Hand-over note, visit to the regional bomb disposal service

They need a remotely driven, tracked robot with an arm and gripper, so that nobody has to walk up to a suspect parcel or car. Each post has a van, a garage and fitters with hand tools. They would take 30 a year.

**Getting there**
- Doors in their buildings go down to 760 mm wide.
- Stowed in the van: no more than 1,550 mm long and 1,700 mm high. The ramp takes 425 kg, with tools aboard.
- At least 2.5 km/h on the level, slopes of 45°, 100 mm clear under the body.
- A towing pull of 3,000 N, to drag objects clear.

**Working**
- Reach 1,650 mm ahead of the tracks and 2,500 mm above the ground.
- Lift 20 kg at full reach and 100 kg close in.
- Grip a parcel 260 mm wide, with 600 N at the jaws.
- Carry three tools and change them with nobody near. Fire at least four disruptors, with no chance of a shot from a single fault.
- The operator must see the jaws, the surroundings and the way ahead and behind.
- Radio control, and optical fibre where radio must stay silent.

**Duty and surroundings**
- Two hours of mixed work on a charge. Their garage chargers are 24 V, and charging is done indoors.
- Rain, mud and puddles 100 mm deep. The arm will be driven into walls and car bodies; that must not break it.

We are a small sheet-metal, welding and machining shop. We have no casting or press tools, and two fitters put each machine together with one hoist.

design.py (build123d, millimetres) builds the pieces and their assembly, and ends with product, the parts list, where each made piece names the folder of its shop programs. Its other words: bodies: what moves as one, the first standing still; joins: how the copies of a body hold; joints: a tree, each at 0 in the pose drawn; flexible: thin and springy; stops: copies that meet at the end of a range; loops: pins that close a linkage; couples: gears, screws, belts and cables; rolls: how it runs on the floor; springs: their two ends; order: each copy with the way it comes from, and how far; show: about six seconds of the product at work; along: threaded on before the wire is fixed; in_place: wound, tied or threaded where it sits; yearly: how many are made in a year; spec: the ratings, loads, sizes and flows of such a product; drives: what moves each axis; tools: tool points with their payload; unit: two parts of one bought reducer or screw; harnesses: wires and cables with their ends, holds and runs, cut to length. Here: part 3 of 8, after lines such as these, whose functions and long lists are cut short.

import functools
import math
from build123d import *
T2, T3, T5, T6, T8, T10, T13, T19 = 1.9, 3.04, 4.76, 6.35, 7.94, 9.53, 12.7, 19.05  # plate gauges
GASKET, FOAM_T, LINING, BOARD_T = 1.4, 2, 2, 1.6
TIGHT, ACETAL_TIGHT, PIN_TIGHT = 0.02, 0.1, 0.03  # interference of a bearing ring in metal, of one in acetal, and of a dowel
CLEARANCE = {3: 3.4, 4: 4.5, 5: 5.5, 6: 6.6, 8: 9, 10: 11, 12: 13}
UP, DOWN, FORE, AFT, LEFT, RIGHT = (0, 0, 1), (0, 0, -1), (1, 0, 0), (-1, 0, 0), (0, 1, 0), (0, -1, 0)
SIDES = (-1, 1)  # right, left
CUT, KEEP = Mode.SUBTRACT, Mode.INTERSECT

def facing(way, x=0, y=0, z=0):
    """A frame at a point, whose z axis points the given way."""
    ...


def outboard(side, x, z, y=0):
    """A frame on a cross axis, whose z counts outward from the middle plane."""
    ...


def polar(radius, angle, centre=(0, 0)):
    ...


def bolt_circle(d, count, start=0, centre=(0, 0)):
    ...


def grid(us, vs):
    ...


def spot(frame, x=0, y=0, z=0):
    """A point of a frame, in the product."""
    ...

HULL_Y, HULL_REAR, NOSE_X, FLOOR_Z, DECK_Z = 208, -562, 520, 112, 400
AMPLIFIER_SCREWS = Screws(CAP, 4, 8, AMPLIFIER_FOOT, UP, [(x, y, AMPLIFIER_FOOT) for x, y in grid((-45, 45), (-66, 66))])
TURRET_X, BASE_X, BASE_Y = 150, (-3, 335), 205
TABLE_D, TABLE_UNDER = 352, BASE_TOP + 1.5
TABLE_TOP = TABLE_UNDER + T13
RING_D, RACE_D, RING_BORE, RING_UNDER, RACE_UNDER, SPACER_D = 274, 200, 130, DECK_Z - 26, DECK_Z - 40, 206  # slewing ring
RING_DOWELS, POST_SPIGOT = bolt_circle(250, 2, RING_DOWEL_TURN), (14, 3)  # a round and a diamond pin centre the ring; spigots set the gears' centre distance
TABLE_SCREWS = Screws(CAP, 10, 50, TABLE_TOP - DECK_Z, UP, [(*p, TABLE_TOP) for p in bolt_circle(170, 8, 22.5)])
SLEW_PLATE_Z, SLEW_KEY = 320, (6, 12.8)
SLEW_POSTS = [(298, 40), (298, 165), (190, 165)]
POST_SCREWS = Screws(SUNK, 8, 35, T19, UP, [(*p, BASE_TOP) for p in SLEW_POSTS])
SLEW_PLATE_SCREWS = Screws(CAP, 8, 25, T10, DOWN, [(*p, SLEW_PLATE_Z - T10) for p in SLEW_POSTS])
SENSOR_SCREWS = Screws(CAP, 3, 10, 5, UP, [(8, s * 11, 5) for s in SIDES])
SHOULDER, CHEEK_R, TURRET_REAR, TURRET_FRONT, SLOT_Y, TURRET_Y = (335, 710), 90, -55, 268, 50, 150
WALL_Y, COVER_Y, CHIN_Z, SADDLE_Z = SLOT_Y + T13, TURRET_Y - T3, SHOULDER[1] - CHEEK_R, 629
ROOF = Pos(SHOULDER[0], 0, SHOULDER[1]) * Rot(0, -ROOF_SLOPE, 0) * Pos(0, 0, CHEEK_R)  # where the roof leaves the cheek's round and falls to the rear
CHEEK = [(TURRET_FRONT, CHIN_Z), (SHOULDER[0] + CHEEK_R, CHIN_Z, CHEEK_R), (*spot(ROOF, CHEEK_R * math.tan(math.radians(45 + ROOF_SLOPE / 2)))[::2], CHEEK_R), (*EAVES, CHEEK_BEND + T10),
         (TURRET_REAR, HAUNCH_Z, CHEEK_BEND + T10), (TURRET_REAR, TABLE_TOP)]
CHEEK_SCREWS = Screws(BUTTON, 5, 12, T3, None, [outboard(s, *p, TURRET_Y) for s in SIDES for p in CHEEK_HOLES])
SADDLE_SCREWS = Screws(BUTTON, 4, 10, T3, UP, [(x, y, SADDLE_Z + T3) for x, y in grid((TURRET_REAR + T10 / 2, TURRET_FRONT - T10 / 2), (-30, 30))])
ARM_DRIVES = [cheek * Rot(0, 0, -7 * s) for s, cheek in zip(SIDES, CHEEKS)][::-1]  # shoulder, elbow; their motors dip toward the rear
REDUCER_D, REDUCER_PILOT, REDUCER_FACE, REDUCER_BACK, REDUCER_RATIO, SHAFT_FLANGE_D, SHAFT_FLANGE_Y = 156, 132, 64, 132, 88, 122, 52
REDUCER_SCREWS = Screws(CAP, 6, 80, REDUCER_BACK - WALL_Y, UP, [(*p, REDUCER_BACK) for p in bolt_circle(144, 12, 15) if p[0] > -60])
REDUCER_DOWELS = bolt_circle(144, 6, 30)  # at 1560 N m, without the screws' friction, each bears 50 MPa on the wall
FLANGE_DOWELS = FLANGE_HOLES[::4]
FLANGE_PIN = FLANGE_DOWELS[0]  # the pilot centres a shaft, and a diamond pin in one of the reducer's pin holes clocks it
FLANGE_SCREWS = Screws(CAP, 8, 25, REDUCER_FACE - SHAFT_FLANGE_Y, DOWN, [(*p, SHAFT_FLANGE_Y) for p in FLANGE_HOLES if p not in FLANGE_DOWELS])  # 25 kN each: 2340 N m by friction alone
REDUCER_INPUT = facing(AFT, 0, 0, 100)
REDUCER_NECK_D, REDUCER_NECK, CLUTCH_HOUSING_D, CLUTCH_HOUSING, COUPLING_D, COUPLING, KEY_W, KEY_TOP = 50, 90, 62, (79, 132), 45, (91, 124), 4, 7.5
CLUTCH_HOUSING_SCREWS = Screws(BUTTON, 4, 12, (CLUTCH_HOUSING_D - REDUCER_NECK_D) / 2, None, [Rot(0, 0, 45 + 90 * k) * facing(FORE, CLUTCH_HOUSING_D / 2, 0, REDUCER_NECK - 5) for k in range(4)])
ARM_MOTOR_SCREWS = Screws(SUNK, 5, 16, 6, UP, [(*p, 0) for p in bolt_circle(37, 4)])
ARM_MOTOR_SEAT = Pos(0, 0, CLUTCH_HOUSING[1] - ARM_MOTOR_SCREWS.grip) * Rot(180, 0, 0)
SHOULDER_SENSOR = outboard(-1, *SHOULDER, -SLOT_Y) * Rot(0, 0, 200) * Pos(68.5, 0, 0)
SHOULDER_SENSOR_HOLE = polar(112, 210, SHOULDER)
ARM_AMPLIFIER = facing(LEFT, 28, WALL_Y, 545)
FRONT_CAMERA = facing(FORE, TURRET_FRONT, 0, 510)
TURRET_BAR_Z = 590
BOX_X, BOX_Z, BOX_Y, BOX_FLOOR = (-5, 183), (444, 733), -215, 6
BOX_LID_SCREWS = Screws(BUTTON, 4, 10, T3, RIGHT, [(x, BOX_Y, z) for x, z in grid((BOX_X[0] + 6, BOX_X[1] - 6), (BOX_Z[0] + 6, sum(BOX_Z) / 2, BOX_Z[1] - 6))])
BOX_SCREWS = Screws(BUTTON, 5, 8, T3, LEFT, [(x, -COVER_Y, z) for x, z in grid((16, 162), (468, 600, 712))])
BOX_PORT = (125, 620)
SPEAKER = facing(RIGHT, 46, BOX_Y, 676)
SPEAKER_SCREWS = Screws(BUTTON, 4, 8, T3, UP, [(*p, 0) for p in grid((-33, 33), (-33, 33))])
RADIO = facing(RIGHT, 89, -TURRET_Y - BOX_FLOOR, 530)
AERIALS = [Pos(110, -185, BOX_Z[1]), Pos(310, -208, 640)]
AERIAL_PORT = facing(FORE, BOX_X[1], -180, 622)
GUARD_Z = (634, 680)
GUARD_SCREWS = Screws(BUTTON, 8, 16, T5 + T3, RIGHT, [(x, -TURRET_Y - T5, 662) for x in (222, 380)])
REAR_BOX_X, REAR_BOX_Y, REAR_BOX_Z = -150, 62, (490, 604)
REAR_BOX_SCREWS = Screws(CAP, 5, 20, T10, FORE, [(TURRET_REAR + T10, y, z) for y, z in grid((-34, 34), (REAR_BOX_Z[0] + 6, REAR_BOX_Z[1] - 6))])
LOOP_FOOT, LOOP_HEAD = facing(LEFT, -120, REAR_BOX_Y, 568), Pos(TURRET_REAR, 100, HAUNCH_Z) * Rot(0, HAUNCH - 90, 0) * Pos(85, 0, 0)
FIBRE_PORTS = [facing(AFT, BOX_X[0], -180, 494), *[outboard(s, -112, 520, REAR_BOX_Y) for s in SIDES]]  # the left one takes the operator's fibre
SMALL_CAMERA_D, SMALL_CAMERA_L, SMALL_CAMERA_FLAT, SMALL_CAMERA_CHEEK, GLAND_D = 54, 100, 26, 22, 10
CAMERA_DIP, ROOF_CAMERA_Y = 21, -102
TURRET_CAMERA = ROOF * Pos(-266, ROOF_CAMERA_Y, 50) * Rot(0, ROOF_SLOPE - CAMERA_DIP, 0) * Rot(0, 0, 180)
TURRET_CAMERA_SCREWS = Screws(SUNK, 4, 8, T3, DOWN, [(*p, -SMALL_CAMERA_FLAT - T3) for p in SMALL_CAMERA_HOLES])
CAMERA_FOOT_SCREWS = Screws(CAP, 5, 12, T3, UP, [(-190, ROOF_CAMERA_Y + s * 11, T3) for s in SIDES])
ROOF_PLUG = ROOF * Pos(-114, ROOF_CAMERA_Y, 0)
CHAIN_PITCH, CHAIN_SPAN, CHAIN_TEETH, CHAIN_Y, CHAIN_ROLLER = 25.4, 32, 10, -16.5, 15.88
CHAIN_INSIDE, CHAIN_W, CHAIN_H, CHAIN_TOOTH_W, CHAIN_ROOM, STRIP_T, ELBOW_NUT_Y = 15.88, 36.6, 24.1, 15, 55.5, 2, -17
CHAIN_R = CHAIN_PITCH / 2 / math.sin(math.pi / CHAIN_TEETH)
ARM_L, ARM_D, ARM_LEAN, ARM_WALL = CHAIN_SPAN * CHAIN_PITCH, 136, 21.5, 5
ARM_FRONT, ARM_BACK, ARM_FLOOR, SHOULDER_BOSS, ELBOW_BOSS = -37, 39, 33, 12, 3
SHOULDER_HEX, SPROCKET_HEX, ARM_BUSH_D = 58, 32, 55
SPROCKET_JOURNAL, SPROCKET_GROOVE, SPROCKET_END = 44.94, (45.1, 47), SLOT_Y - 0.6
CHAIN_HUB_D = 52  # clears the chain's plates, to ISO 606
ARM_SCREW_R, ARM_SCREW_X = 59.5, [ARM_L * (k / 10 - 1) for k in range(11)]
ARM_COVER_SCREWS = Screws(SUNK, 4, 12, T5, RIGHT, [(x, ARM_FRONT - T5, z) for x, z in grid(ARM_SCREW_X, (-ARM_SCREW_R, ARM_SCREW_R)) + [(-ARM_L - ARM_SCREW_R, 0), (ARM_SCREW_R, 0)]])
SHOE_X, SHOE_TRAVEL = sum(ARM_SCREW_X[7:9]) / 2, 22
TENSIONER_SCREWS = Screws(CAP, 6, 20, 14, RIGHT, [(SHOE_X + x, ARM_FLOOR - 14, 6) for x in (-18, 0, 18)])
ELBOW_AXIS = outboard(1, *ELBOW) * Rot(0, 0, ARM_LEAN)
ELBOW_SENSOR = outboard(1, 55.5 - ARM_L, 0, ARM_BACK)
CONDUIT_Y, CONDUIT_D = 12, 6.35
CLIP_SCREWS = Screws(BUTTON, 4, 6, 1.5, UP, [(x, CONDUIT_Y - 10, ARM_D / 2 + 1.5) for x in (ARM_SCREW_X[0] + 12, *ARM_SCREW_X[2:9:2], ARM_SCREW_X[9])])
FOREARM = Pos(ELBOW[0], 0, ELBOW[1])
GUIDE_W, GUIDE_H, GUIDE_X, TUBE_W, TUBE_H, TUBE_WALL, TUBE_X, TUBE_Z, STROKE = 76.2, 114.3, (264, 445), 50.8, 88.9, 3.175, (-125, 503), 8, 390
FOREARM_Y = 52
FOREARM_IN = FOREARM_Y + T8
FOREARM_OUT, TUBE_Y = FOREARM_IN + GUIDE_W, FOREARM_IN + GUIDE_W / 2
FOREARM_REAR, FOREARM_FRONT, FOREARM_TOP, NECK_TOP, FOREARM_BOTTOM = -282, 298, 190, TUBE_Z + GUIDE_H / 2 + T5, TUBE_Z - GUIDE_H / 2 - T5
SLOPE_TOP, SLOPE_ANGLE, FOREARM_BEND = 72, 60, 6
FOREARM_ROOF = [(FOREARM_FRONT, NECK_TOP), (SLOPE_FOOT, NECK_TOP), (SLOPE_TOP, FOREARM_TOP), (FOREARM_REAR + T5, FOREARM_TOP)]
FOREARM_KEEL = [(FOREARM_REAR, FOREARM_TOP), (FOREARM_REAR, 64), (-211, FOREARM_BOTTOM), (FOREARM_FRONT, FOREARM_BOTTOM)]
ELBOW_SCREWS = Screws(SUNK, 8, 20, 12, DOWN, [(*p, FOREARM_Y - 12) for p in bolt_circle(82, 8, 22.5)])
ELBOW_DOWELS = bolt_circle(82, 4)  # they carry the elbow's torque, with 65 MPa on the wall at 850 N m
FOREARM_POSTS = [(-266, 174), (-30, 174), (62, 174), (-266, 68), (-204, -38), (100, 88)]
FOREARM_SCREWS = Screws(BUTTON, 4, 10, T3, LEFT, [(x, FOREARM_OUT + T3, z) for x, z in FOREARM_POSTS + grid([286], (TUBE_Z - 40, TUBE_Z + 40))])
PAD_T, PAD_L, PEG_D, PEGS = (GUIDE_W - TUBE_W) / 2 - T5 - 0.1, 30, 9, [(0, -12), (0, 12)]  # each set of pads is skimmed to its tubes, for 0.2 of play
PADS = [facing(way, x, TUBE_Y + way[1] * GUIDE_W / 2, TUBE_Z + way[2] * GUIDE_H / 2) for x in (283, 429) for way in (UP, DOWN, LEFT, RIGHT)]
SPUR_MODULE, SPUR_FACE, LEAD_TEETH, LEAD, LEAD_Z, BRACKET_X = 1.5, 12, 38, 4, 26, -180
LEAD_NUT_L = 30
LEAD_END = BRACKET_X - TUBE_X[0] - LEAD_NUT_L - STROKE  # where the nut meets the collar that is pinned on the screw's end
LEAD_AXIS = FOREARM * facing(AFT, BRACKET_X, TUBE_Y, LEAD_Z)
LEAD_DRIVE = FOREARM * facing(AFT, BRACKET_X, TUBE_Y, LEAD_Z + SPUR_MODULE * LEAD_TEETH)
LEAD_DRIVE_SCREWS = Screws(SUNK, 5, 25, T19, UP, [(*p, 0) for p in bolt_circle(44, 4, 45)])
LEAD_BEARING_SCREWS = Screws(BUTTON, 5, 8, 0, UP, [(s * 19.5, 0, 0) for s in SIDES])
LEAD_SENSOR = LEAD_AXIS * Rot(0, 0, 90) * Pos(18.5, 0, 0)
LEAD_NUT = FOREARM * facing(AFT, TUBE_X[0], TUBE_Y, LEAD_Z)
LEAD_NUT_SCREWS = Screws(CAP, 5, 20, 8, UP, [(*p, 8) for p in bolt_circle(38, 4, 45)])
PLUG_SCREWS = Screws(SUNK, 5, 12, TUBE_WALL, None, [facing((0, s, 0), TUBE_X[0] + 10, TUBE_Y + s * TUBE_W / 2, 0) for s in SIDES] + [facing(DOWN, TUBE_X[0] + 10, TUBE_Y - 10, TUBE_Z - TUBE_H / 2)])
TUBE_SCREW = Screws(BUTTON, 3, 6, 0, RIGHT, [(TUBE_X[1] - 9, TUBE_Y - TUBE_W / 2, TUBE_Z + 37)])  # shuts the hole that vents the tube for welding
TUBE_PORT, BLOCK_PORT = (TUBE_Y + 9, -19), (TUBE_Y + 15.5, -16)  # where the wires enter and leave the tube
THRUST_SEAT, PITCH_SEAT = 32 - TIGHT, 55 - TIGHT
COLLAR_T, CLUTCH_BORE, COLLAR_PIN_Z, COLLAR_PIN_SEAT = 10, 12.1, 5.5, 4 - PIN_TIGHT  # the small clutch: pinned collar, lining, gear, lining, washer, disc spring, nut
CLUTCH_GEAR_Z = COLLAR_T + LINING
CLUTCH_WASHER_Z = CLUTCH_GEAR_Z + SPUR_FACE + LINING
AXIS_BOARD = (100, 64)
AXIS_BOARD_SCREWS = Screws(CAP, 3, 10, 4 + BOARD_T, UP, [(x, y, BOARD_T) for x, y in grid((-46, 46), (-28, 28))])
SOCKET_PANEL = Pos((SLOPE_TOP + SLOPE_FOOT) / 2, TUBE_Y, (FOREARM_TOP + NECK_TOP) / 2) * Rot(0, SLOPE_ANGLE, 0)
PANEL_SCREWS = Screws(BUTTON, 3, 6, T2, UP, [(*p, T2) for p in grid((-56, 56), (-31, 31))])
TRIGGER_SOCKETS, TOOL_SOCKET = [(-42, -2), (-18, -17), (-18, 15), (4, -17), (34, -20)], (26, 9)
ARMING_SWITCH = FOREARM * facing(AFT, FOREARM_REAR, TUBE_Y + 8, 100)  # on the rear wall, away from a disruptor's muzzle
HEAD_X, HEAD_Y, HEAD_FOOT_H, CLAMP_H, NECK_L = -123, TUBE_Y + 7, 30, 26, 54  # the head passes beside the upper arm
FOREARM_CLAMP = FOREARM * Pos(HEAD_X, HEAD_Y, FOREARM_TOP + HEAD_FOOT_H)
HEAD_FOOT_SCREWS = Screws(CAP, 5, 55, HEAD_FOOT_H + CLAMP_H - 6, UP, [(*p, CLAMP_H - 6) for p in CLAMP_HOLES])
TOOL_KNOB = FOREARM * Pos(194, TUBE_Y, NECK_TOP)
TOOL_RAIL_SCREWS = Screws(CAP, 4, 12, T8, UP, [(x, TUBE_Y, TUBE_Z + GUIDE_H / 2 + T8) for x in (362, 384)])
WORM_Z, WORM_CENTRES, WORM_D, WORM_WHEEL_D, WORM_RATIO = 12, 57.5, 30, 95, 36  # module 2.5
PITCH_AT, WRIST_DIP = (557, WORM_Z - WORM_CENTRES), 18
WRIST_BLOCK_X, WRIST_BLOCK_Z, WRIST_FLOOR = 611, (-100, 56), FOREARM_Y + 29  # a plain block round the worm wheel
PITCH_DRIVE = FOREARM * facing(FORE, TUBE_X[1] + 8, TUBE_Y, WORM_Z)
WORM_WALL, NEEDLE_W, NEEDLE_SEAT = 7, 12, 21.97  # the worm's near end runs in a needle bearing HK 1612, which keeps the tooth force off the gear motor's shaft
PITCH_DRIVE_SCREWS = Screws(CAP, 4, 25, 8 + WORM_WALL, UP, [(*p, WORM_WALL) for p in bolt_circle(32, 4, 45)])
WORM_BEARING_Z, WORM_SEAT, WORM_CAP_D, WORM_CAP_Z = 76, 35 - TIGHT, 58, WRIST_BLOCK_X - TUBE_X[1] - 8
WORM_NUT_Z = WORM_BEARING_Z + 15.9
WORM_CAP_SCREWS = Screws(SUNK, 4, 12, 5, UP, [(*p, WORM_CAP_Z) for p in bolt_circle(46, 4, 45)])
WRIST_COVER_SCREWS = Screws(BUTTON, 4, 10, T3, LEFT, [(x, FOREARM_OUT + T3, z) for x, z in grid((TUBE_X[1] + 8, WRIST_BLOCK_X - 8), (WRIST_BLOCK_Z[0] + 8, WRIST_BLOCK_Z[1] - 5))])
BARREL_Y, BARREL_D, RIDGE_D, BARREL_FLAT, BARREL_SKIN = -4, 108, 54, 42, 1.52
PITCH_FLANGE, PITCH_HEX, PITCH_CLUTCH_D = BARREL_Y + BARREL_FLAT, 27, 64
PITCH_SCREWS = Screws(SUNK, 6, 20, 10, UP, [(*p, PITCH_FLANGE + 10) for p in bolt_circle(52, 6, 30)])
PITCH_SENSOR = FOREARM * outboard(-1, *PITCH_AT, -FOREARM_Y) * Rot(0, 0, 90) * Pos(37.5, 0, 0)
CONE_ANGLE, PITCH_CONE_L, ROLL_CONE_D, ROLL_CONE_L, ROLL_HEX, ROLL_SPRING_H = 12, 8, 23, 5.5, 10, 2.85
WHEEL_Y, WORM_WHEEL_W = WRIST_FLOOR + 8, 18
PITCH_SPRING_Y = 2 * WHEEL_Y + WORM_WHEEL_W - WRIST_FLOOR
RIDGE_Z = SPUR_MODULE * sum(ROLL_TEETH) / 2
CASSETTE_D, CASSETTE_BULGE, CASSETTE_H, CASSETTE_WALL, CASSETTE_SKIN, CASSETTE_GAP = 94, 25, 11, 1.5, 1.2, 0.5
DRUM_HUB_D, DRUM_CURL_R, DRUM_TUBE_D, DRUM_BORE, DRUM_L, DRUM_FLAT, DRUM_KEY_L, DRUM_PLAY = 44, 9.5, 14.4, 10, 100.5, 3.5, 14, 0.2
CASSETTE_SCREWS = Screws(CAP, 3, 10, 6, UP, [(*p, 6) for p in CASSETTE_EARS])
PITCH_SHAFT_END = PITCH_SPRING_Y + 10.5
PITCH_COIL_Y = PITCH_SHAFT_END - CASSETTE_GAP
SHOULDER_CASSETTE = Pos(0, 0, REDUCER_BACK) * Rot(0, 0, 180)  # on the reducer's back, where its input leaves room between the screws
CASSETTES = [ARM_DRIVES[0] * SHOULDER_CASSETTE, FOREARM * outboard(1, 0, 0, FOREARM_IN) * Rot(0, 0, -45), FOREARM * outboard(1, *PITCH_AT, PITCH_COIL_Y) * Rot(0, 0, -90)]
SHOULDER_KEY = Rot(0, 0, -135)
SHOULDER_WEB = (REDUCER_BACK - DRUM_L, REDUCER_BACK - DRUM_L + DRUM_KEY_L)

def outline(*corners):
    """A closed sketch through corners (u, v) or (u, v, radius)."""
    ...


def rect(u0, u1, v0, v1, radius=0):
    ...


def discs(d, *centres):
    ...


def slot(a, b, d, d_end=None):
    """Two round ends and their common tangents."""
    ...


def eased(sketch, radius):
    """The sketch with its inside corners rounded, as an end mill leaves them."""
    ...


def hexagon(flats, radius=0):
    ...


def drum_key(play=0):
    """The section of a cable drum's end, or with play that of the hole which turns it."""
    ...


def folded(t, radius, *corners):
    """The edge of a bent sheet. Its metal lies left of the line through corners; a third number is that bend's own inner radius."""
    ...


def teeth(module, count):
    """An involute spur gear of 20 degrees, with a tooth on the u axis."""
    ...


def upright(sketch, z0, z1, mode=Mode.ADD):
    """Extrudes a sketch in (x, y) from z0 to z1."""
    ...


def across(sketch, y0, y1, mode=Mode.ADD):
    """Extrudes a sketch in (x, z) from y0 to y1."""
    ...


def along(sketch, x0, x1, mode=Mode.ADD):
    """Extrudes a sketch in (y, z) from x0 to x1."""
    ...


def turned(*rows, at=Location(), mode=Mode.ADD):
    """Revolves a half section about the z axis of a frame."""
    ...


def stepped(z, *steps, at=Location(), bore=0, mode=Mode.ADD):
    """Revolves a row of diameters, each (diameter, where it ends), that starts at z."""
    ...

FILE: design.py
@functools.cache
def make_slew_post():
    d, low, high = POST_SPIGOT[0] - 0.04, SLEW_PLATE_Z - POST_SPIGOT[1], DECK_Z + POST_SPIGOT[1]
    with BuildPart() as post:
        turned((0, low), (d, low, 0.4), (d, SLEW_PLATE_Z), (24, SLEW_PLATE_Z), (24, DECK_Z), (d, DECK_Z), (d, high, 0.4), (0, high))
        for screws, start in ((POST_SCREWS, DECK_Z), (SLEW_PLATE_SCREWS, low)):
            screws.tap(Pos(*SLEW_POSTS[0]))
            stepped(start, (screws.d, start + POST_SPIGOT[1]), mode=CUT)
    return post.part


def make_read_head(counter=False):
    """Faces its magnetic ring toward -x; its lead leaves toward +x. A multi-turn head carries a Wiegand counter, which counts turns without power."""
    with BuildPart() as head:
        upright(rect(0, 16, -15, 15, 2), 0, 8)
        if counter:
            upright(rect(1, 15, -7, 7, 1), 8, 11)
        SENSOR_SCREWS.clear(sink=3)
    return head.part


@functools.cache
def make_set_screw(d, length):
    with BuildPart() as screw:
        turned((0, -length), (d, -length, 0.12 * d), (d, 0), (0, 0))
        upright(hexagon(d / 2), -d / 2, 0, CUT)
    return screw.part


# ---- Turret: TIG-welded from plate, with a screwed cover on each cheek
def make_turntable():
    with BuildPart() as table:
        upright(eased(discs(TABLE_D) + rect(TURRET_REAR - TURRET_X, TURRET_FRONT - TURRET_X, -TURRET_Y, TURRET_Y, 2), 6) - discs(RING_BORE), TABLE_UNDER, TABLE_TOP)
        TABLE_SCREWS.clear()
    return table.part


def cheek_wall():
    """Both walls are bored in line for the reducers, and drilled, after the turret is welded."""
    inside = TURRET_FRONT - T10
    return outline((inside, TABLE_TOP), (inside, SADDLE_Z + 3.6, 3.5), (TURRET_FRONT + 0.3, SADDLE_Z + 3.6, 3.5), (TURRET_FRONT + 0.3, CHIN_Z), *CHEEK[1:]) - discs(REDUCER_PILOT, SHOULDER) - rect(105, 235, 470, 575, 20)


def make_right_wall():
    with BuildPart() as wall:
        across(cheek_wall(), -WALL_Y, -SLOT_Y)
        across(discs(7, *[tuple(spot(SHOULDER_SENSOR * p)[::2]) for p in SENSOR_SCREWS.places]), -WALL_Y, -SLOT_Y, CUT)  # a driver's way to the read head
        REDUCER_SCREWS.tap(ARM_DRIVES[1].inverse(), through=T13)
        extrude(ARM_DRIVES[1] * discs(6 - PIN_TIGHT, *REDUCER_DOWELS), WALL_Y, dir=RIGHT, mode=CUT)
    return wall.part


def make_left_wall():
    with BuildPart() as wall:
        across(cheek_wall() - discs(14, SHOULDER_SENSOR_HOLE), SLOT_Y, WALL_Y)
        extrude(ARM_DRIVES[0] * discs(6 - PIN_TIGHT, *REDUCER_DOWELS), WALL_Y, dir=LEFT, mode=CUT)
        for screws, frame in ((REDUCER_SCREWS, ARM_DRIVES[0]), (AMPLIFIER_SCREWS, ARM_AMPLIFIER), (SENSOR_SCREWS, SHOULDER_SENSOR)):
            screws.tap(frame.inverse(), through=T13)
    return wall.part


def make_cheek_rim():
    half = (COVER_Y - WALL_Y) / 2
    with BuildPart() as rim:
        across(folded(T10, 0, *[(*c[:2], c[2] - T10) if len(c) > 2 else c for c in CHEEK]), -half, half)
    return rim.part


def make_right_rim():
    with BuildPart() as rim:
        add(Pos(0, -(WALL_Y + COVER_Y) / 2, 0) * make_cheek_rim())
        CHEEK_SCREWS.tap()
        CAMERA_FOOT_SCREWS.tap(ROOF.inverse(), through=T10)
        stepped(-T10, (12.5, 0), at=ROOF_PLUG, mode=CUT)
    return rim.part


def make_left_rim():
    with BuildPart() as rim:
        add(Pos(0, (WALL_Y + COVER_Y) / 2, 0) * make_cheek_rim())
        CHEEK_SCREWS.tap()
        stepped(-T10 - 1, (25.5, 1), at=LOOP_HEAD, mode=CUT)
    return rim.part


def make_turret_front():
    with BuildPart() as wall:
        along(rect(-COVER_Y, COVER_Y, TABLE_TOP, SADDLE_Z), TURRET_FRONT - T10, TURRET_FRONT)
        stepped(-T10, (36.5, 0), at=FRONT_CAMERA, mode=CUT)
        CHEEK_SCREWS.tap()
        SADDLE_SCREWS.tap()
    return wall.part


def make_turret_back():
    with BuildPart() as wall:
        along(rect(-SLOT_Y, SLOT_Y, TABLE_TOP, SADDLE_Z) - rect(-34, 34, REAR_BOX_Z[0] + 22, REAR_BOX_Z[1] - 22, 10), TURRET_REAR, TURRET_REAR + T10)
        SADDLE_SCREWS.tap()
        REAR_BOX_SCREWS.clear()
    return wall.part


def make_turret_bar():
    """Ties the two walls, and holds the wires that twist along the turret's axis"""
    with BuildPart() as bar:
        along(rect(-SLOT_Y, SLOT_Y, TURRET_BAR_Z - 12, TURRET_BAR_Z + 12) - discs(6.6, (-12, TURRET_BAR_Z), (12, TURRET_BAR_Z)), TURRET_X + 6, TURRET_X + 6 + T6)
    return bar.part


def make_saddle():
    with BuildPart() as lid:
        upright(rect(TURRET_REAR, TURRET_FRONT, 0.5 - SLOT_Y, SLOT_Y - 0.5, 2), SADDLE_Z, SADDLE_Z + T3)
        SADDLE_SCREWS.clear()
    return lid.part


def make_left_cover():
    with BuildPart() as cover:
        across(outline((TURRET_FRONT, TABLE_TOP), *CHEEK), COVER_Y, TURRET_Y)
        CHEEK_SCREWS.clear()
    return cover.part


def make_right_cover():
    with BuildPart() as cover:
        across(outline((TURRET_FRONT, TABLE_TOP), *CHEEK) - discs(24, BOX_PORT), -TURRET_Y, -COVER_Y)
        CHEEK_SCREWS.clear()
        BOX_SCREWS.clear()
        GUARD_SCREWS.clear()
    return cover.part


@functools.cache
def make_arm_drive():
    """A sealed hollow cycloidal reducer on taper rollers, whose bevel input lies toward -x. Its rating is for 2000 hours at under 2 rpm."""
    with BuildPart() as case:
        stepped(SHAFT_FLANGE_Y, (REDUCER_PILOT - 0.1, WALL_Y), (REDUCER_D, REDUCER_BACK))
        stepped(60, (REDUCER_NECK_D - 0.05, REDUCER_NECK), at=REDUCER_INPUT)
        stepped(0, (124, REDUCER_FACE + 22.2), (40.1, REDUCER_BACK), mode=CUT)
        stepped(0, (16.1, 40.1), (12.1, REDUCER_NECK), at=REDUCER_INPUT, mode=CUT)
        upright(discs(6.02, *REDUCER_DOWELS), WALL_Y, WALL_Y + 14, CUT)
        REDUCER_SCREWS.clear()
        CLUTCH_HOUSING_SCREWS.tap(REDUCER_INPUT.inverse())
        CASSETTE_SCREWS.tap(SHOULDER_CASSETTE.inverse())
    return case.part


@functools.cache
def make_arm_drive_flange():
    with BuildPart() as flange:
        stepped(REDUCER_FACE, (123.9, REDUCER_FACE + 22), (40, REDUCER_BACK - 4), bore=30)
        stepped(REDUCER_FACE, (50, REDUCER_FACE + 9), mode=CUT)
        upright(discs(8.02, *FLANGE_DOWELS), REDUCER_FACE, REDUCER_FACE + 14, CUT)
        FLANGE_SCREWS.tap()
    return flange.part

@functools.cache
def make_keyed_shaft(start, end, key):
    """A shaft of 12, with a key to DIN 6885 that starts at key."""
    with BuildPart() as shaft:
        stepped(start, (12, end))
        upright(rect(0, KEY_TOP, 0.01 - KEY_W / 2, KEY_W / 2 - 0.01), key, key + 14)
    return shaft.part


@functools.cache
def make_arm_drive_input():
    """Its bevel pinion is drawn without teeth"""
    with BuildPart() as shaft:
        add(make_keyed_shaft(40, COUPLING[0] + 16, COUPLING[0] + 1))
        stepped(20.5, (16, 40))
    return shaft.part


def make_slip_coupling():
    """Its two hubs, linings, disc springs and locked setting nut are drawn as one"""
    with BuildPart() as coupling:
        stepped(COUPLING[0], (36, COUPLING[0] + 8), (COUPLING_D, COUPLING[1]), bore=12.02)
        upright(rect(0, KEY_TOP + 0.3, -KEY_W / 2, KEY_W / 2), *COUPLING, CUT)
    return coupling.part


@functools.cache
def make_clutch_housing():
    """Carries the gear motor on the reducer's neck and keeps the slip coupling dry. The coupling is reached without taking the arm off its bearings."""
    (start, end), floor = CLUTCH_HOUSING, ARM_MOTOR_SEAT.position.Z
    with BuildPart() as housing:
        turned((REDUCER_NECK_D, start, 0.5), (CLUTCH_HOUSING_D, start, 0.5), (CLUTCH_HOUSING_D, end, 0.5), (22, end, 0.4), (22, floor), (REDUCER_NECK_D, floor))
        CLUTCH_HOUSING_SCREWS.clear(past=1)
        ARM_MOTOR_SCREWS.clear(ARM_MOTOR_SEAT.inverse())
    return housing.part


def flanged_end(bore):
    """The end of a shaft that is piloted, dowelled and screwed to a reducer."""
    return [(64, SHAFT_FLANGE_Y), (SHAFT_FLANGE_D, SHAFT_FLANGE_Y, 0.5), (SHAFT_FLANGE_D, REDUCER_FACE, 0.5), (49.96, REDUCER_FACE), (49.96, REDUCER_FACE + 8, 0.8), (bore, REDUCER_FACE + 8, 0.5)]


def flange_holes():
    upright(discs(8 - PIN_TIGHT, FLANGE_PIN), SHAFT_FLANGE_Y, REDUCER_FACE, CUT)
    FLANGE_SCREWS.clear()


def make_shoulder_shaft():
    with BuildPart() as shaft:
        turned((30, SHOULDER_BOSS, 2), (64, SHOULDER_BOSS, 1), *flanged_end(30))
        upright(discs(70) - hexagon(SHOULDER_HEX - 0.06), SHOULDER_BOSS, ARM_BACK, CUT)
        upright(discs(32) - SHOULDER_KEY * drum_key(DRUM_PLAY), *SHOULDER_WEB)  # a web that turns the cable drum
        flange_holes()
    return shaft.part


def make_chain_shaft():
    with BuildPart() as shaft:
        turned((14, 10, 0.5), (36.6, 10, 1), (36.6, SLOT_Y), (64, SLOT_Y), *flanged_end(14))
        upright(discs(40) - hexagon(SPROCKET_HEX - 0.06), 10, SLOT_Y, CUT)
        flange_holes()
    return shaft.part


# ---- Fittings of the turret
def make_side_box():
    back, front = -TURRET_Y, BOX_Y + T3
    with BuildPart() as box:
        across(rect(*BOX_X, *BOX_Z, 4), front, back)
        for z0, z1 in ((BOX_Z[0] + 12, sum(BOX_Z) / 2 - 6), (sum(BOX_Z) / 2 + 6, BOX_Z[1] - 12)):
            across(rect(BOX_X[0] + 4, BOX_X[1] - 4, z0, z1, 8.5), front, back - BOX_FLOOR, CUT)
        across(rect(BOX_X[0] + 12.5, BOX_X[1] - 12.5, BOX_Z[0] + 4, BOX_Z[1] - 4, 8.5), front, back - BOX_FLOOR, CUT)
        across(discs(24, BOX_PORT), front, back, CUT)
        for port in (AERIALS[0], FIBRE_PORTS[0]):
            stepped(-4, (12.5, 0), at=port, mode=CUT)
        stepped(-4, (7, 0), at=AERIAL_PORT, mode=CUT)
        BOX_LID_SCREWS.tap()
        BOX_SCREWS.tap(through=BOX_FLOOR)
        AMPLIFIER_SCREWS.tap(RADIO.inverse(), through=BOX_FLOOR)
    return box.part


def make_side_box_lid():
    with BuildPart() as lid:
        across(rect(*BOX_X, *BOX_Z, 4), BOX_Y, BOX_Y + T3)
        centre = (SPEAKER.position.X, SPEAKER.position.Z)
        across(discs(3.5, centre, *[p for k in range(1, 6) for p in bolt_circle(14 * k, 6 * k, 0, centre)]), BOX_Y, BOX_Y + T3, CUT)
        BOX_LID_SCREWS.clear()
        SPEAKER_SCREWS.clear(SPEAKER.inverse())
    return lid.part


def make_loudspeaker():
    with BuildPart() as speaker:
        upright(rect(-38, 38, -38, 38, 4), -T3 - 5, -T3)
        turned((0, -38), (44, -38), (44, -24), (72, -T3 - 5), (0, -T3 - 5))
        turned((0, -18), (72, -T3), (0, -T3), mode=CUT)
        SPEAKER_SCREWS.tap(through=5)
    return speaker.part


def make_whip(start, end):
    with BuildPart() as whip:
        stepped(start, (9, end - 14), (11, end))
    return whip.part


def make_guard_ring():
    with BuildPart() as ring:
        turned((12.5, GUARD_Z[0]), (2 * (58 - T5), GUARD_Z[0], 1), (2 * (58 - T5), GUARD_Z[1], 0.5), (100, GUARD_Z[1], 0.5), (100, AERIALS[1].position.Z), (12.5, AERIALS[1].position.Z))
        upright(discs(24, *bolt_circle(62, 4, 45)), *GUARD_Z, CUT)
    return ring.part


def make_guard_strap():
    with BuildPart() as strap:
        across(rect(202, 400, GUARD_Z[0] + 4, GUARD_Z[1], 2), -TURRET_Y - T5, -TURRET_Y)
        GUARD_SCREWS.clear()
    return strap.part


def make_rear_box():
    with BuildPart() as box:
        along(rect(-REAR_BOX_Y, REAR_BOX_Y, *REAR_BOX_Z, 3) - rect(4 - REAR_BOX_Y, REAR_BOX_Y - 4, REAR_BOX_Z[0] + 12, REAR_BOX_Z[1] - 12, 8.5), REAR_BOX_X + T3, TURRET_REAR)
        stepped(-4, (25.5, 0), at=LOOP_FOOT, mode=CUT)
        for port in FIBRE_PORTS[1:]:
            stepped(-4, (12.5, 0), at=port, mode=CUT)
        REAR_BOX_SCREWS.tap()
    return box.part


def make_rear_box_end():
    with BuildPart() as end:
        along(rect(-REAR_BOX_Y, REAR_BOX_Y, *REAR_BOX_Z, 3), REAR_BOX_X, REAR_BOX_X + T3)
    return end.part


@functools.cache
def make_small_camera_housing():
    half = SMALL_CAMERA_L / 2
    with BuildPart() as housing:
        turned((GLAND_D, -half), (SMALL_CAMERA_D, -half, 4), (SMALL_CAMERA_D, half, 1), (44, half), (44, half - 4), (30, half - 4, 0.5), (30, 10 - half), (GLAND_D, 10 - half), at=facing(FORE))
        upright(rect(-half, half, -20, 20), -SMALL_CAMERA_D, -SMALL_CAMERA_FLAT, CUT)
        for s in SIDES:
            upright(outline((-half, s * SMALL_CAMERA_CHEEK), (24 - half, s * 28), (-half, s * 28)), -SMALL_CAMERA_D, SMALL_CAMERA_D, CUT)
        TURRET_CAMERA_SCREWS.tap()
    return housing.part


def make_camera_gland():
    with BuildPart() as gland:
        upright(hexagon(13), 0, 3)
        stepped(-8, (GLAND_D, 0), (12, 5.5))
        stepped(-8, (6.9, 5.5), mode=CUT)
    return gland.part


def make_small_camera():
    half = SMALL_CAMERA_L / 2
    with BuildPart() as camera:
        stepped(-half - 6, (6.8, 10 - half), (29.9, half - 4), (43, half - 1), at=facing(FORE))
        stepped(half - 3, (20, half), at=facing(FORE), mode=CUT)
    return camera.part


def make_camera_bracket():
    camera = ROOF.inverse() * TURRET_CAMERA
    low, high = (spot(camera, x, 0, -SMALL_CAMERA_FLAT)[::2] for x in (32, -54))
    with BuildPart() as bracket:
        across(folded(T3, 4, (-180, T3), (high[0], T3), high, low), ROOF_CAMERA_Y - 19, ROOF_CAMERA_Y + 19)
        TURRET_CAMERA_SCREWS.clear(camera.inverse())
        CAMERA_FOOT_SCREWS.clear()
    return bracket.part


def make_angle_plug(wall):
    with BuildPart() as plug:
        stepped(-wall - 7, (12, 0), (24, 6), (17, 12), (21, 32))
        stepped(0, (20, 30), (15, 42), at=facing(AFT, 0, 0, 21))
    return plug.part


# ---- Upper arm
def make_upper_arm():
    elbow, half = (-ARM_L, 0), ARM_D / 2 - ARM_WALL
    with BuildPart() as arm:
        across(slot((0, 0), elbow, ARM_D), ARM_FRONT, ARM_BACK)
        across(slot((0, 0), elbow, 2 * CHAIN_ROOM), ARM_FRONT, ELBOW_BOSS, CUT)  # the chain's room
        across(slot((0, 0), (-100, 0), 2 * CHAIN_ROOM), ARM_FRONT, SHOULDER_BOSS, CUT)
        across(rect(48 - ARM_L, -50, -CHAIN_ROOM, CHAIN_ROOM, 12), ARM_FRONT, ARM_FLOOR, CUT)
        for a, b in zip(ARM_SCREW_X[1:], ARM_SCREW_X[2:-1]):  # bays between the screw ribs
            across(rect(a + 5, b - 5, -half, half, 10), ARM_FRONT, ARM_FLOOR, CUT)
        across(hexagon(SHOULDER_HEX, 6.5), SHOULDER_BOSS, ARM_BACK, CUT)
        stepped(ELBOW_BOSS, (68 - TIGHT, ELBOW_BOSS + 15), (62, ARM_BACK - 15), (68 - TIGHT, ARM_BACK), at=outboard(1, *elbow), mode=CUT)  # seats for taper roller bearings 32909
        across(discs(12.5, (96 - ARM_L, 0)), ARM_FLOOR, ARM_BACK, CUT)
        ARM_COVER_SCREWS.tap()
        TENSIONER_SCREWS.tap(through=ARM_BACK - ARM_FLOOR)
        SENSOR_SCREWS.tap(ELBOW_SENSOR.inverse(), through=ARM_BACK - ARM_FLOOR)
        CLIP_SCREWS.tap()
    return arm.part


def make_arm_cover():
    with BuildPart() as cover:
        across(slot((0, 0), (-ARM_L, 0), ARM_D - 2) - discs(ARM_BUSH_D), ARM_FRONT - T5, ARM_FRONT)
        across(Pos(-ARM_L, 0) * drum_key(DRUM_PLAY), FOREARM_IN - DRUM_L, ARM_FRONT, CUT)  # keeps the elbow's cable drum from turning
        ARM_COVER_SCREWS.clear()
    return cover.part


def make_arm_bush():
    """Reaches in under the chain's plates, and shares the chain's pull with the reducer's bearings; with all of the rated pull it would bear 17 MPa."""
    face, start = T5 - ARM_FRONT, CHAIN_TOOTH_W / 2 - CHAIN_Y + 0.2
    with BuildPart() as bush:
        turned((45, start, 0.5), (CHAIN_HUB_D, start, 0.5), (CHAIN_HUB_D, -ARM_FRONT - 1), (ARM_BUSH_D + 0.05, -ARM_FRONT - 1, 0.5), (ARM_BUSH_D + 0.05, face), (62, face), (62, 45, 0.5), (45, 45, 0.5))
    return bush.part


def chain_teeth():
    return discs(2 * CHAIN_R + 10) - [slot(polar(CHAIN_R, a), polar(CHAIN_R + 12, a), CHAIN_ROLLER + 0.2, 30) for a in (90 + k * 360 / CHAIN_TEETH for k in range(CHAIN_TEETH))]


def make_drive_sprocket():
    a, b = (s * CHAIN_TOOTH_W / 2 - CHAIN_Y for s in SIDES)
    with BuildPart() as sprocket:
        upright(chain_teeth(), a, b)
        stepped(b, (SPROCKET_JOURNAL, SPROCKET_GROOVE[0]), (42.5, SPROCKET_GROOVE[1]), (SPROCKET_JOURNAL, SPROCKET_END))  # groove for a circlip to DIN 471
        upright(hexagon(SPROCKET_HEX), a, SLOT_Y, CUT)
        upright(discs(37), 34, SLOT_Y, CUT)
    return sprocket.part


def make_elbow_sprocket():
    a, b = (CHAIN_Y + s * CHAIN_TOOTH_W / 2 for s in SIDES)
    with BuildPart() as sprocket:
        upright(chain_teeth(), a, b)
        upright(discs(53), b, ELBOW_BOSS)
        upright(hexagon(SPROCKET_HEX), a, ELBOW_BOSS, CUT)
        upright(discs(53), a, ELBOW_NUT_Y, CUT)  # room for the locknut and its socket
    return sprocket.part


def make_elbow_chain():
    wrap = [polar(CHAIN_R, 90 - k * 360 / CHAIN_TEETH) for k in range(CHAIN_TEETH // 2 + 1)]
    pins = wrap + [(-ARM_L - x, z) for x, z in wrap] + grid([-k * CHAIN_PITCH for k in range(1, CHAIN_SPAN)], (-CHAIN_R, CHAIN_R))
    plates = slot((0, 0), (-ARM_L, 0), 2 * CHAIN_R + CHAIN_H) - slot((0, 0), (-ARM_L, 0), 2 * CHAIN_R - CHAIN_H)
    with BuildPart() as chain:
        across(discs(CHAIN_ROLLER, *pins), CHAIN_Y - CHAIN_INSIDE / 2, CHAIN_Y + CHAIN_INSIDE / 2)
        across(plates, CHAIN_Y - CHAIN_W / 2, CHAIN_Y - CHAIN_INSIDE / 2)
        across(plates, CHAIN_Y + CHAIN_INSIDE / 2, CHAIN_Y + CHAIN_W / 2)
    return chain.part


@functools.cache
def make_chain_strip():
    """Keeps a slack run of the chain off the arm's ribs"""
    with BuildPart() as strip:
        upright(rect(ARM_SCREW_X[1] - 5, ARM_SCREW_X[7] + 5, CHAIN_Y - CHAIN_W / 2, CHAIN_Y + CHAIN_W / 2, 2), 0, STRIP_T)
    return strip.part


def make_chain_tensioner():
    """A shoe that hooks over the chain's upper run. Set down in its slots, it takes up the slack."""
    rear, front, face = SHOE_X - 28, SHOE_X + 28, CHAIN_R + CHAIN_H / 2
    with BuildPart() as shoe:
        across(rect(rear, front, -4, face + 9, 4), ARM_FLOOR - TENSIONER_SCREWS.grip + 1.6, ARM_FLOOR)
        across(outline((rear, face + 9, 4), (rear, face + 3), (SHOE_X - 10, face, 40), (SHOE_X + 10, face, 40), (front, face + 3), (front, face + 9, 4)), CHAIN_Y - CHAIN_W / 2, ARM_FLOOR)
        for u, _, v in (place.position for place in TENSIONER_SCREWS.places):
            across(slot((u, v), (u, v + SHOE_TRAVEL), CLEARANCE[6]), 0, ARM_FLOOR, CUT)
    return shoe.part


def make_arm_conduit():
    """Takes the firing line of a tool."""
    with BuildPart() as conduit:
        along(discs(CONDUIT_D) - discs(CONDUIT_D - 1.8), -ARM_L, -66)
    return conduit.part


@functools.cache
def make_conduit_clip():
    with BuildPart() as clip:
        along(rect(-5, 10, -1.5, 0) + outline((5.5, -1.5), (14.5, -1.5), (14.5, 6.2, 4.4), (5.5, 6.2, 4.4)) - discs(CONDUIT_D, (10, CONDUIT_D / 2 - 1.5)) - rect(10 - CONDUIT_D / 2, 10 + CONDUIT_D / 2, -2, CONDUIT_D / 2 - 1.5), -6, 6)
        upright(discs(4.5), -1.5, 0, CUT)
    return clip.part


def make_elbow_shaft():
    end, nut = ELBOW_NUT_Y - 8, ELBOW_NUT_Y + 0.5
    with BuildPart() as shaft:
        turned((18, end, 2), (30, end, 1), (30, nut - 3), (27.8, nut - 3), (27.8, nut), (35, nut, 0.5), (35, ELBOW_BOSS + 0.5), (45 + TIGHT, ELBOW_BOSS + 0.5, 0.8), (45 + TIGHT, ARM_BACK), (54, ARM_BACK),  # M30x1.5 for a locknut KM6
               (54, FOREARM_Y - 12), (104, FOREARM_Y - 12), (104, FOREARM_Y), (39.95, FOREARM_Y), (39.95, FOREARM_Y + 5, 0.8), (18, FOREARM_Y + 5, 3))
        upright(discs(40) - hexagon(SPROCKET_HEX - 0.06), nut, ELBOW_BOSS + 0.5, CUT)
        ELBOW_SCREWS.clear()
        upright(discs(10 - PIN_TIGHT, *ELBOW_DOWELS), FOREARM_Y - 12, FOREARM_Y, CUT)
    return shaft.part


# ---- Forearm: TIG-welded, with a screwed cover on its left
def forearm_side():
    outer = FOREARM_BEND + T5
    return outline(FOREARM_ROOF[0], (*FOREARM_ROOF[1], FOREARM_BEND), (*FOREARM_ROOF[2], outer), FOREARM_KEEL[0], *[(*p, outer) for p in FOREARM_KEEL[1:3]], FOREARM_KEEL[3])


def make_forearm_wall():
    with BuildPart() as wall:
        across(forearm_side() - discs(40), FOREARM_Y, FOREARM_IN)
        ELBOW_SCREWS.tap(ELBOW_AXIS.inverse() * FOREARM, through=T8)
        extrude(FOREARM.inverse() * ELBOW_AXIS * discs(10.02, *ELBOW_DOWELS), FOREARM_IN, dir=LEFT, mode=CUT)
        CASSETTE_SCREWS.tap(CASSETTES[1].inverse() * FOREARM, beyond=1)
    return wall.part


def make_forearm_cover():
    with BuildPart() as cover:
        across(forearm_side(), FOREARM_OUT, FOREARM_OUT + T3)
        FOREARM_SCREWS.clear()
    return cover.part


def make_forearm_roof():
    with BuildPart() as roof:
        across(folded(T5, FOREARM_BEND, *FOREARM_ROOF), FOREARM_IN, FOREARM_OUT)
        extrude(SOCKET_PANEL * rect(-51, 48, -30, 30, 6), -T5, mode=CUT)
        upright(discs(22, (HEAD_X, HEAD_Y)), FOREARM_TOP - T5, FOREARM_TOP, CUT)
        stepped(-T5, (CLEARANCE[8], 0), at=FOREARM.inverse() * TOOL_KNOB, mode=CUT)
        PANEL_SCREWS.tap(SOCKET_PANEL.inverse(), through=T5)
        HEAD_FOOT_SCREWS.tap(FOREARM_CLAMP.inverse() * FOREARM, through=T5)
    return roof.part


def make_forearm_keel():
    with BuildPart() as keel:
        across(folded(T5, FOREARM_BEND, *FOREARM_KEEL), FOREARM_IN, FOREARM_OUT)
        stepped(-T5, (19.5, 0), at=FOREARM.inverse() * ARMING_SWITCH, mode=CUT)
    return keel.part


@functools.cache
def make_forearm_post():
    with BuildPart() as post:
        stepped(FOREARM_IN, (T13, FOREARM_OUT))
        FOREARM_SCREWS.tap(outboard(1, *FOREARM_POSTS[0]))
    return post.part


@functools.cache
def make_board_pad():
    with BuildPart() as pad:
        upright(rect(-6, 6, -34, 34, 2) - discs(3, *[(0, p.position.Y) for p in AXIS_BOARD_SCREWS.places[:2]]), -T5, 0)
    return pad.part


def box_section(width, high, wall, radius=0, centre=(0, 0)):
    u, v = centre
    return rect(u - width / 2, u + width / 2, v - high / 2, v + high / 2, radius) - rect(u - width / 2 + wall, u + width / 2 - wall, v - high / 2 + wall, v + high / 2 - wall, max(radius - wall, 0))


def make_guide_tube():
    with BuildPart() as guide:
        along(box_section(GUIDE_W, GUIDE_H, T5, centre=(TUBE_Y, TUBE_Z)), *GUIDE_X)
        for pad in PADS:
            extrude(pad * discs(PEG_D, *PEGS), -T5, mode=CUT)
        FOREARM_SCREWS.tap(through=T5)
        TOOL_RAIL_SCREWS.tap(through=T5)
    return guide.part


@functools.cache
def make_slide_pad():
    """Its pegs stand in the guide tube's wall, and the telescope tube shuts it in."""
    with BuildPart() as pad:
        upright(rect(-PAD_L / 2, PAD_L / 2, -22, 22, 3), -T5 - PAD_T, -T5)
        upright(discs(PEG_D + 0.08, *PEGS), -T5, 0)
    return pad.part


def make_wiper():
    with BuildPart() as wiper:
        along(box_section(GUIDE_W, GUIDE_H, (GUIDE_W - TUBE_W) / 2, centre=(TUBE_Y, TUBE_Z)), GUIDE_X[1], GUIDE_X[1] + 3)
    return wiper.part


def make_telescope_tube():
    with BuildPart() as tube:
        along(box_section(TUBE_W, TUBE_H, TUBE_WALL, 1, (TUBE_Y, TUBE_Z)), *TUBE_X)
        PLUG_SCREWS.clear()
        TUBE_SCREW.tap(through=TUBE_WALL)
    return tube.part


def make_tube_plug():
    y, z = TUBE_W / 2 - TUBE_WALL, TUBE_H / 2 - TUBE_WALL
    with BuildPart() as plug:
        along(rect(TUBE_Y - y + 0.15, TUBE_Y + y - 0.15, TUBE_Z - z, TUBE_Z + z - 0.5, 2) - discs(26, (TUBE_Y, LEAD_Z)) - discs(18, TUBE_PORT), TUBE_X[0], TUBE_X[0] + 20)
        LEAD_NUT_SCREWS.tap(LEAD_NUT.inverse() * FOREARM, through=20)
        PLUG_SCREWS.tap()
    return plug.part


def make_lead_bracket():
    with BuildPart() as bracket:
        along(outline((FOREARM_IN, -16), (TUBE_Y + 24, -16, 4), (TUBE_Y + 24, 110, 4), (FOREARM_IN, 110)), BRACKET_X, BRACKET_X + T19)
        stepped(-T19, (26, -15.9), (THRUST_SEAT, 0), at=FOREARM.inverse() * LEAD_AXIS, mode=CUT)  # seat for a bearing 3201
        stepped(-T19, (26, 0), at=FOREARM.inverse() * LEAD_DRIVE, mode=CUT)
        LEAD_DRIVE_SCREWS.clear(LEAD_DRIVE.inverse() * FOREARM)
        LEAD_BEARING_SCREWS.tap(LEAD_AXIS.inverse() * FOREARM)
        SENSOR_SCREWS.tap(LEAD_SENSOR.inverse() * FOREARM)
    return bracket.part


def make_lead_screw():
    with BuildPart() as screw:
        stepped(LEAD_END - COLLAR_T, (12, LEAD_END), (16, -15.9), (12, CLUTCH_WASHER_Z + 12))
        along(discs(4, (0, COLLAR_PIN_Z), (0, LEAD_END - COLLAR_T + COLLAR_PIN_Z)), -6, 6, CUT)
    return screw.part


def make_lead_nut():
    with BuildPart() as nut:
        upright(rect(-19, 19, -19, 19, 5), 0, 8)
        upright(discs(25.9), -LEAD_NUT_L, 0)
        upright(discs(16.1), -LEAD_NUT_L, 8, CUT)
        LEAD_NUT_SCREWS.clear()
    return nut.part


def make_gear_motor(screws, pilot, *steps):
    """A planetary gear motor behind a wall, which ends at z 0: gearbox, motor, brake and encoder, each (diameter, length)."""
    face = screws.places[0].position.Z - screws.grip
    with BuildPart() as case:
        stepped(face + 2, (pilot - 0.1, face), *[(d, face - sum(s[1] for s in steps[:k + 1])) for k, (d, _) in enumerate(steps)])
        stepped(face - 20, (12.1, face + 2), mode=CUT)
        screws.tap()
    return case.part


def make_motor_shaft(start, end, flat):
    with BuildPart() as shaft:
        stepped(start, (12, end))
        upright(rect(5, 7, -6, 6), *flat, CUT)
    return shaft.part


def make_lead_pinion():
    with BuildPart() as gear:
        upright(teeth(SPUR_MODULE, LEAD_TEETH), CLUTCH_GEAR_Z, CLUTCH_GEAR_Z + SPUR_FACE)
        upright(discs(26), 1, CLUTCH_GEAR_Z)
        upright(discs(12), 0, 30, CUT)
        along(discs(5, (0, 5.5)), 0, 13, CUT)
    return gear.part


def make_lead_gear():
    with BuildPart() as gear:
        upright(teeth(SPUR_MODULE, LEAD_TEETH) - discs(CLUTCH_BORE), CLUTCH_GEAR_Z, CLUTCH_GEAR_Z + SPUR_FACE)
    return gear.part


@functools.cache
def make_clutch_collar():
    with BuildPart() as collar:
        stepped(0, (17, 1), (28, COLLAR_T), bore=12)
        along(discs(COLLAR_PIN_SEAT, (0, COLLAR_PIN_Z)), -14, 14, CUT)
    return collar.part


@functools.cache
def make_small_lining():
    with BuildPart() as lining:
        upright(discs(27) - discs(12.4), 0, LINING)
    return lining.part


@functools.cache
def make_axis_board():
    with BuildPart() as board:
        upright(rect(-AXIS_BOARD[0] / 2, AXIS_BOARD[0] / 2, -AXIS_BOARD[1] / 2, AXIS_BOARD[1] / 2) - discs(3.2, *[tuple(p.position)[:2] for p in AXIS_BOARD_SCREWS.places]), 0, BOARD_T)
    return board.part


def make_firing_board():
    """Has the outline and the holes of an axis board."""
    with BuildPart() as board:
        add(make_axis_board())
    return board.part


def make_socket_panel():
    with BuildPart() as panel:
        upright(rect(-62, 62, -37, 37, 3) - discs(10.5, *TRIGGER_SOCKETS) - discs(22.5, TOOL_SOCKET), 0, T2)
        PANEL_SCREWS.clear()
    return panel.part


def make_tool_rail():
    top = TUBE_Z + GUIDE_H / 2
    with BuildPart() as rail:
        upright(rect(345, GUIDE_X[1], TUBE_Y - 16, TUBE_Y + 16, 3), top, top + T8)
        TOOL_RAIL_SCREWS.clear()
    return rail.part


@functools.cache
def make_star_knob(stud, point=0):
    with BuildPart() as knob:
        stepped(-stud, (8, 0), (17, 18))
        if point:
            turned((0, -stud - point), (5.5, -stud - point, 1), (5.5, -stud), (0, -stud))
        upright(discs(38) - discs(15, *bolt_circle(40, 5)), 18, 27)
    return knob.part


# ---- Wrist pitch: its worm gear
def wrist_block_side():
    return rect(TUBE_X[1], WRIST_BLOCK_X, *WRIST_BLOCK_Z, 3)

def make_wrist_block():
    drive, bulge = FOREARM.inverse() * PITCH_DRIVE, polar(CASSETTE_BULGE, 90, PITCH_AT)
    with BuildPart() as block:
        across(wrist_block_side(), FOREARM_Y, FOREARM_OUT)
        across(discs(WORM_WHEEL_D + 3, PITCH_AT) + rect(TUBE_X[1] + 8 + WORM_WALL, WRIST_BLOCK_X - 28, WORM_Z - 50, WORM_Z + 22, 8.5), WRIST_FLOOR, FOREARM_OUT, CUT)
        across(slot(PITCH_AT, bulge, WORM_WHEEL_D + 3) + rect(PITCH_AT[0] - 47, PITCH_AT[0] + 47, bulge[1], WORM_Z + 29, 8.5), PITCH_COIL_Y, FOREARM_OUT, CUT)  # the cable cassette's seat
        stepped(FOREARM_Y, (PITCH_SEAT, FOREARM_Y + 13), (49, WRIST_FLOOR - 13), (PITCH_SEAT, WRIST_FLOOR), at=outboard(1, *PITCH_AT), mode=CUT)  # seats for bearings 7006
        stepped(-8, (NEEDLE_SEAT, WORM_WALL), (WORM_D + 0.5, WORM_BEARING_Z), (WORM_SEAT, WORM_CAP_Z - 5), (WORM_CAP_D + 0.4, WORM_CAP_Z), at=drive, mode=CUT)  # seats for bearings HK 1612 and 3202
        along(discs(12.5, BLOCK_PORT), TUBE_X[1], TUBE_X[1] + 9 + WORM_WALL, CUT)
        across(discs(7, (PITCH_AT[0], WORM_Z + 15)), FOREARM_Y, WRIST_FLOOR, CUT)
        across(slot((PITCH_AT[0], WORM_Z), (PITCH_AT[0], WORM_Z + 15), 11), FOREARM_Y, FOREARM_Y + 13, CUT)  # keeps the sensor's lead clear of the barrel
        PITCH_DRIVE_SCREWS.clear(drive.inverse())
        WORM_CAP_SCREWS.tap(drive.inverse())
        WRIST_COVER_SCREWS.tap()
        SENSOR_SCREWS.tap(PITCH_SENSOR.inverse() * FOREARM)
        CASSETTE_SCREWS.tap(CASSETTES[2].inverse() * FOREARM)
    return block.part


def make_wrist_cover():
    with BuildPart() as cover:
        across(wrist_block_side(), FOREARM_OUT, FOREARM_OUT + T3)
        WRIST_COVER_SCREWS.clear()
    return cover.part


def make_worm_cap():
    """Lies flush in the block, and clamps the outer ring of the worm's bearing."""
    seat = WORM_CAP_Z - WORM_CAP_SCREWS.grip
    with BuildPart() as cap:
        turned((0, WORM_CAP_Z - 2), (28, WORM_CAP_Z - 2), (28, WORM_NUT_Z), (34.9, WORM_NUT_Z, 0.5), (34.9, seat), (WORM_CAP_D, seat), (WORM_CAP_D, WORM_CAP_Z, 0.3), (0, WORM_CAP_Z))
        WORM_CAP_SCREWS.clear()
    return cap.part


def make_worm():
    """Drawn, like its wheel, without teeth"""
    with BuildPart() as worm:
        stepped(WORM_WALL - NEEDLE_W, (16, WORM_WALL + 1), (20, 26), (WORM_D - 5.2, 66), (20, WORM_BEARING_Z), (15, WORM_NUT_Z + 5.3))  # M15x1 for a locknut KM2
        upright(discs(12.02) - rect(5.02, 7, -6, 6), 6, 24, CUT)
        upright(discs(12.02), WORM_WALL - NEEDLE_W, 6, CUT)
    return worm.part


def make_pitch_shaft():
    top = PITCH_SPRING_Y
    with BuildPart() as shaft:
        turned((15, PITCH_FLANGE - 2, 1), (23.95, PITCH_FLANGE - 2, 0.5), (23.95, PITCH_FLANGE), (68, PITCH_FLANGE), (68, PITCH_FLANGE + 10), (36, PITCH_FLANGE + 10), (36, FOREARM_Y), (30, FOREARM_Y),
               (30, top - 0.5, 0.5), (22.8, top - 0.5), (22.8, top + 2.5), (25, top + 2.5), (25, PITCH_SHAFT_END, 1), (15, PITCH_SHAFT_END, 1.5))  # M25x1.5 for a locknut KM5
        upright(discs(34) - hexagon(PITCH_HEX - 0.06), WRIST_FLOOR - 0.5, top, CUT)
        PITCH_SCREWS.clear()
    return shaft.part


def cone_end(d, length):
    return d - 2 * length * math.tan(math.radians(CONE_ANGLE))


def cone_seats(d, z, width):
    """Bores a gear from both faces for its clutch cones."""
    turned((0, z), (d, z), (cone_end(d, width / 2), z + width / 2), (d, z + width), (0, z + width), mode=CUT)


@functools.cache
def make_pitch_clutch_plate():
    mouth = WHEEL_Y - WRIST_FLOOR
    with BuildPart() as plate:
        turned((0, 0), (37, 0), (37, 1), (PITCH_CLUTCH_D, 1, 0.5), (PITCH_CLUTCH_D, mouth), (cone_end(PITCH_CLUTCH_D, PITCH_CONE_L), mouth + PITCH_CONE_L), (0, mouth + PITCH_CONE_L))
        upright(hexagon(PITCH_HEX), 0, mouth + PITCH_CONE_L, CUT)
    return plate.part


def make_worm_wheel():
    with BuildPart() as wheel:
        stepped(0, (WORM_WHEEL_D - 5, WORM_WHEEL_W))
        cone_seats(PITCH_CLUTCH_D, 0, WORM_WHEEL_W)
    return wheel.part


# ---- Wrist roll: its gears
def pear(less=0):
    """The barrel's section, with the ridge that holds the roll drive."""
    return slot((0, 0), (0, RIDGE_Z), BARREL_D - 2 * less, RIDGE_D - 2 * less)
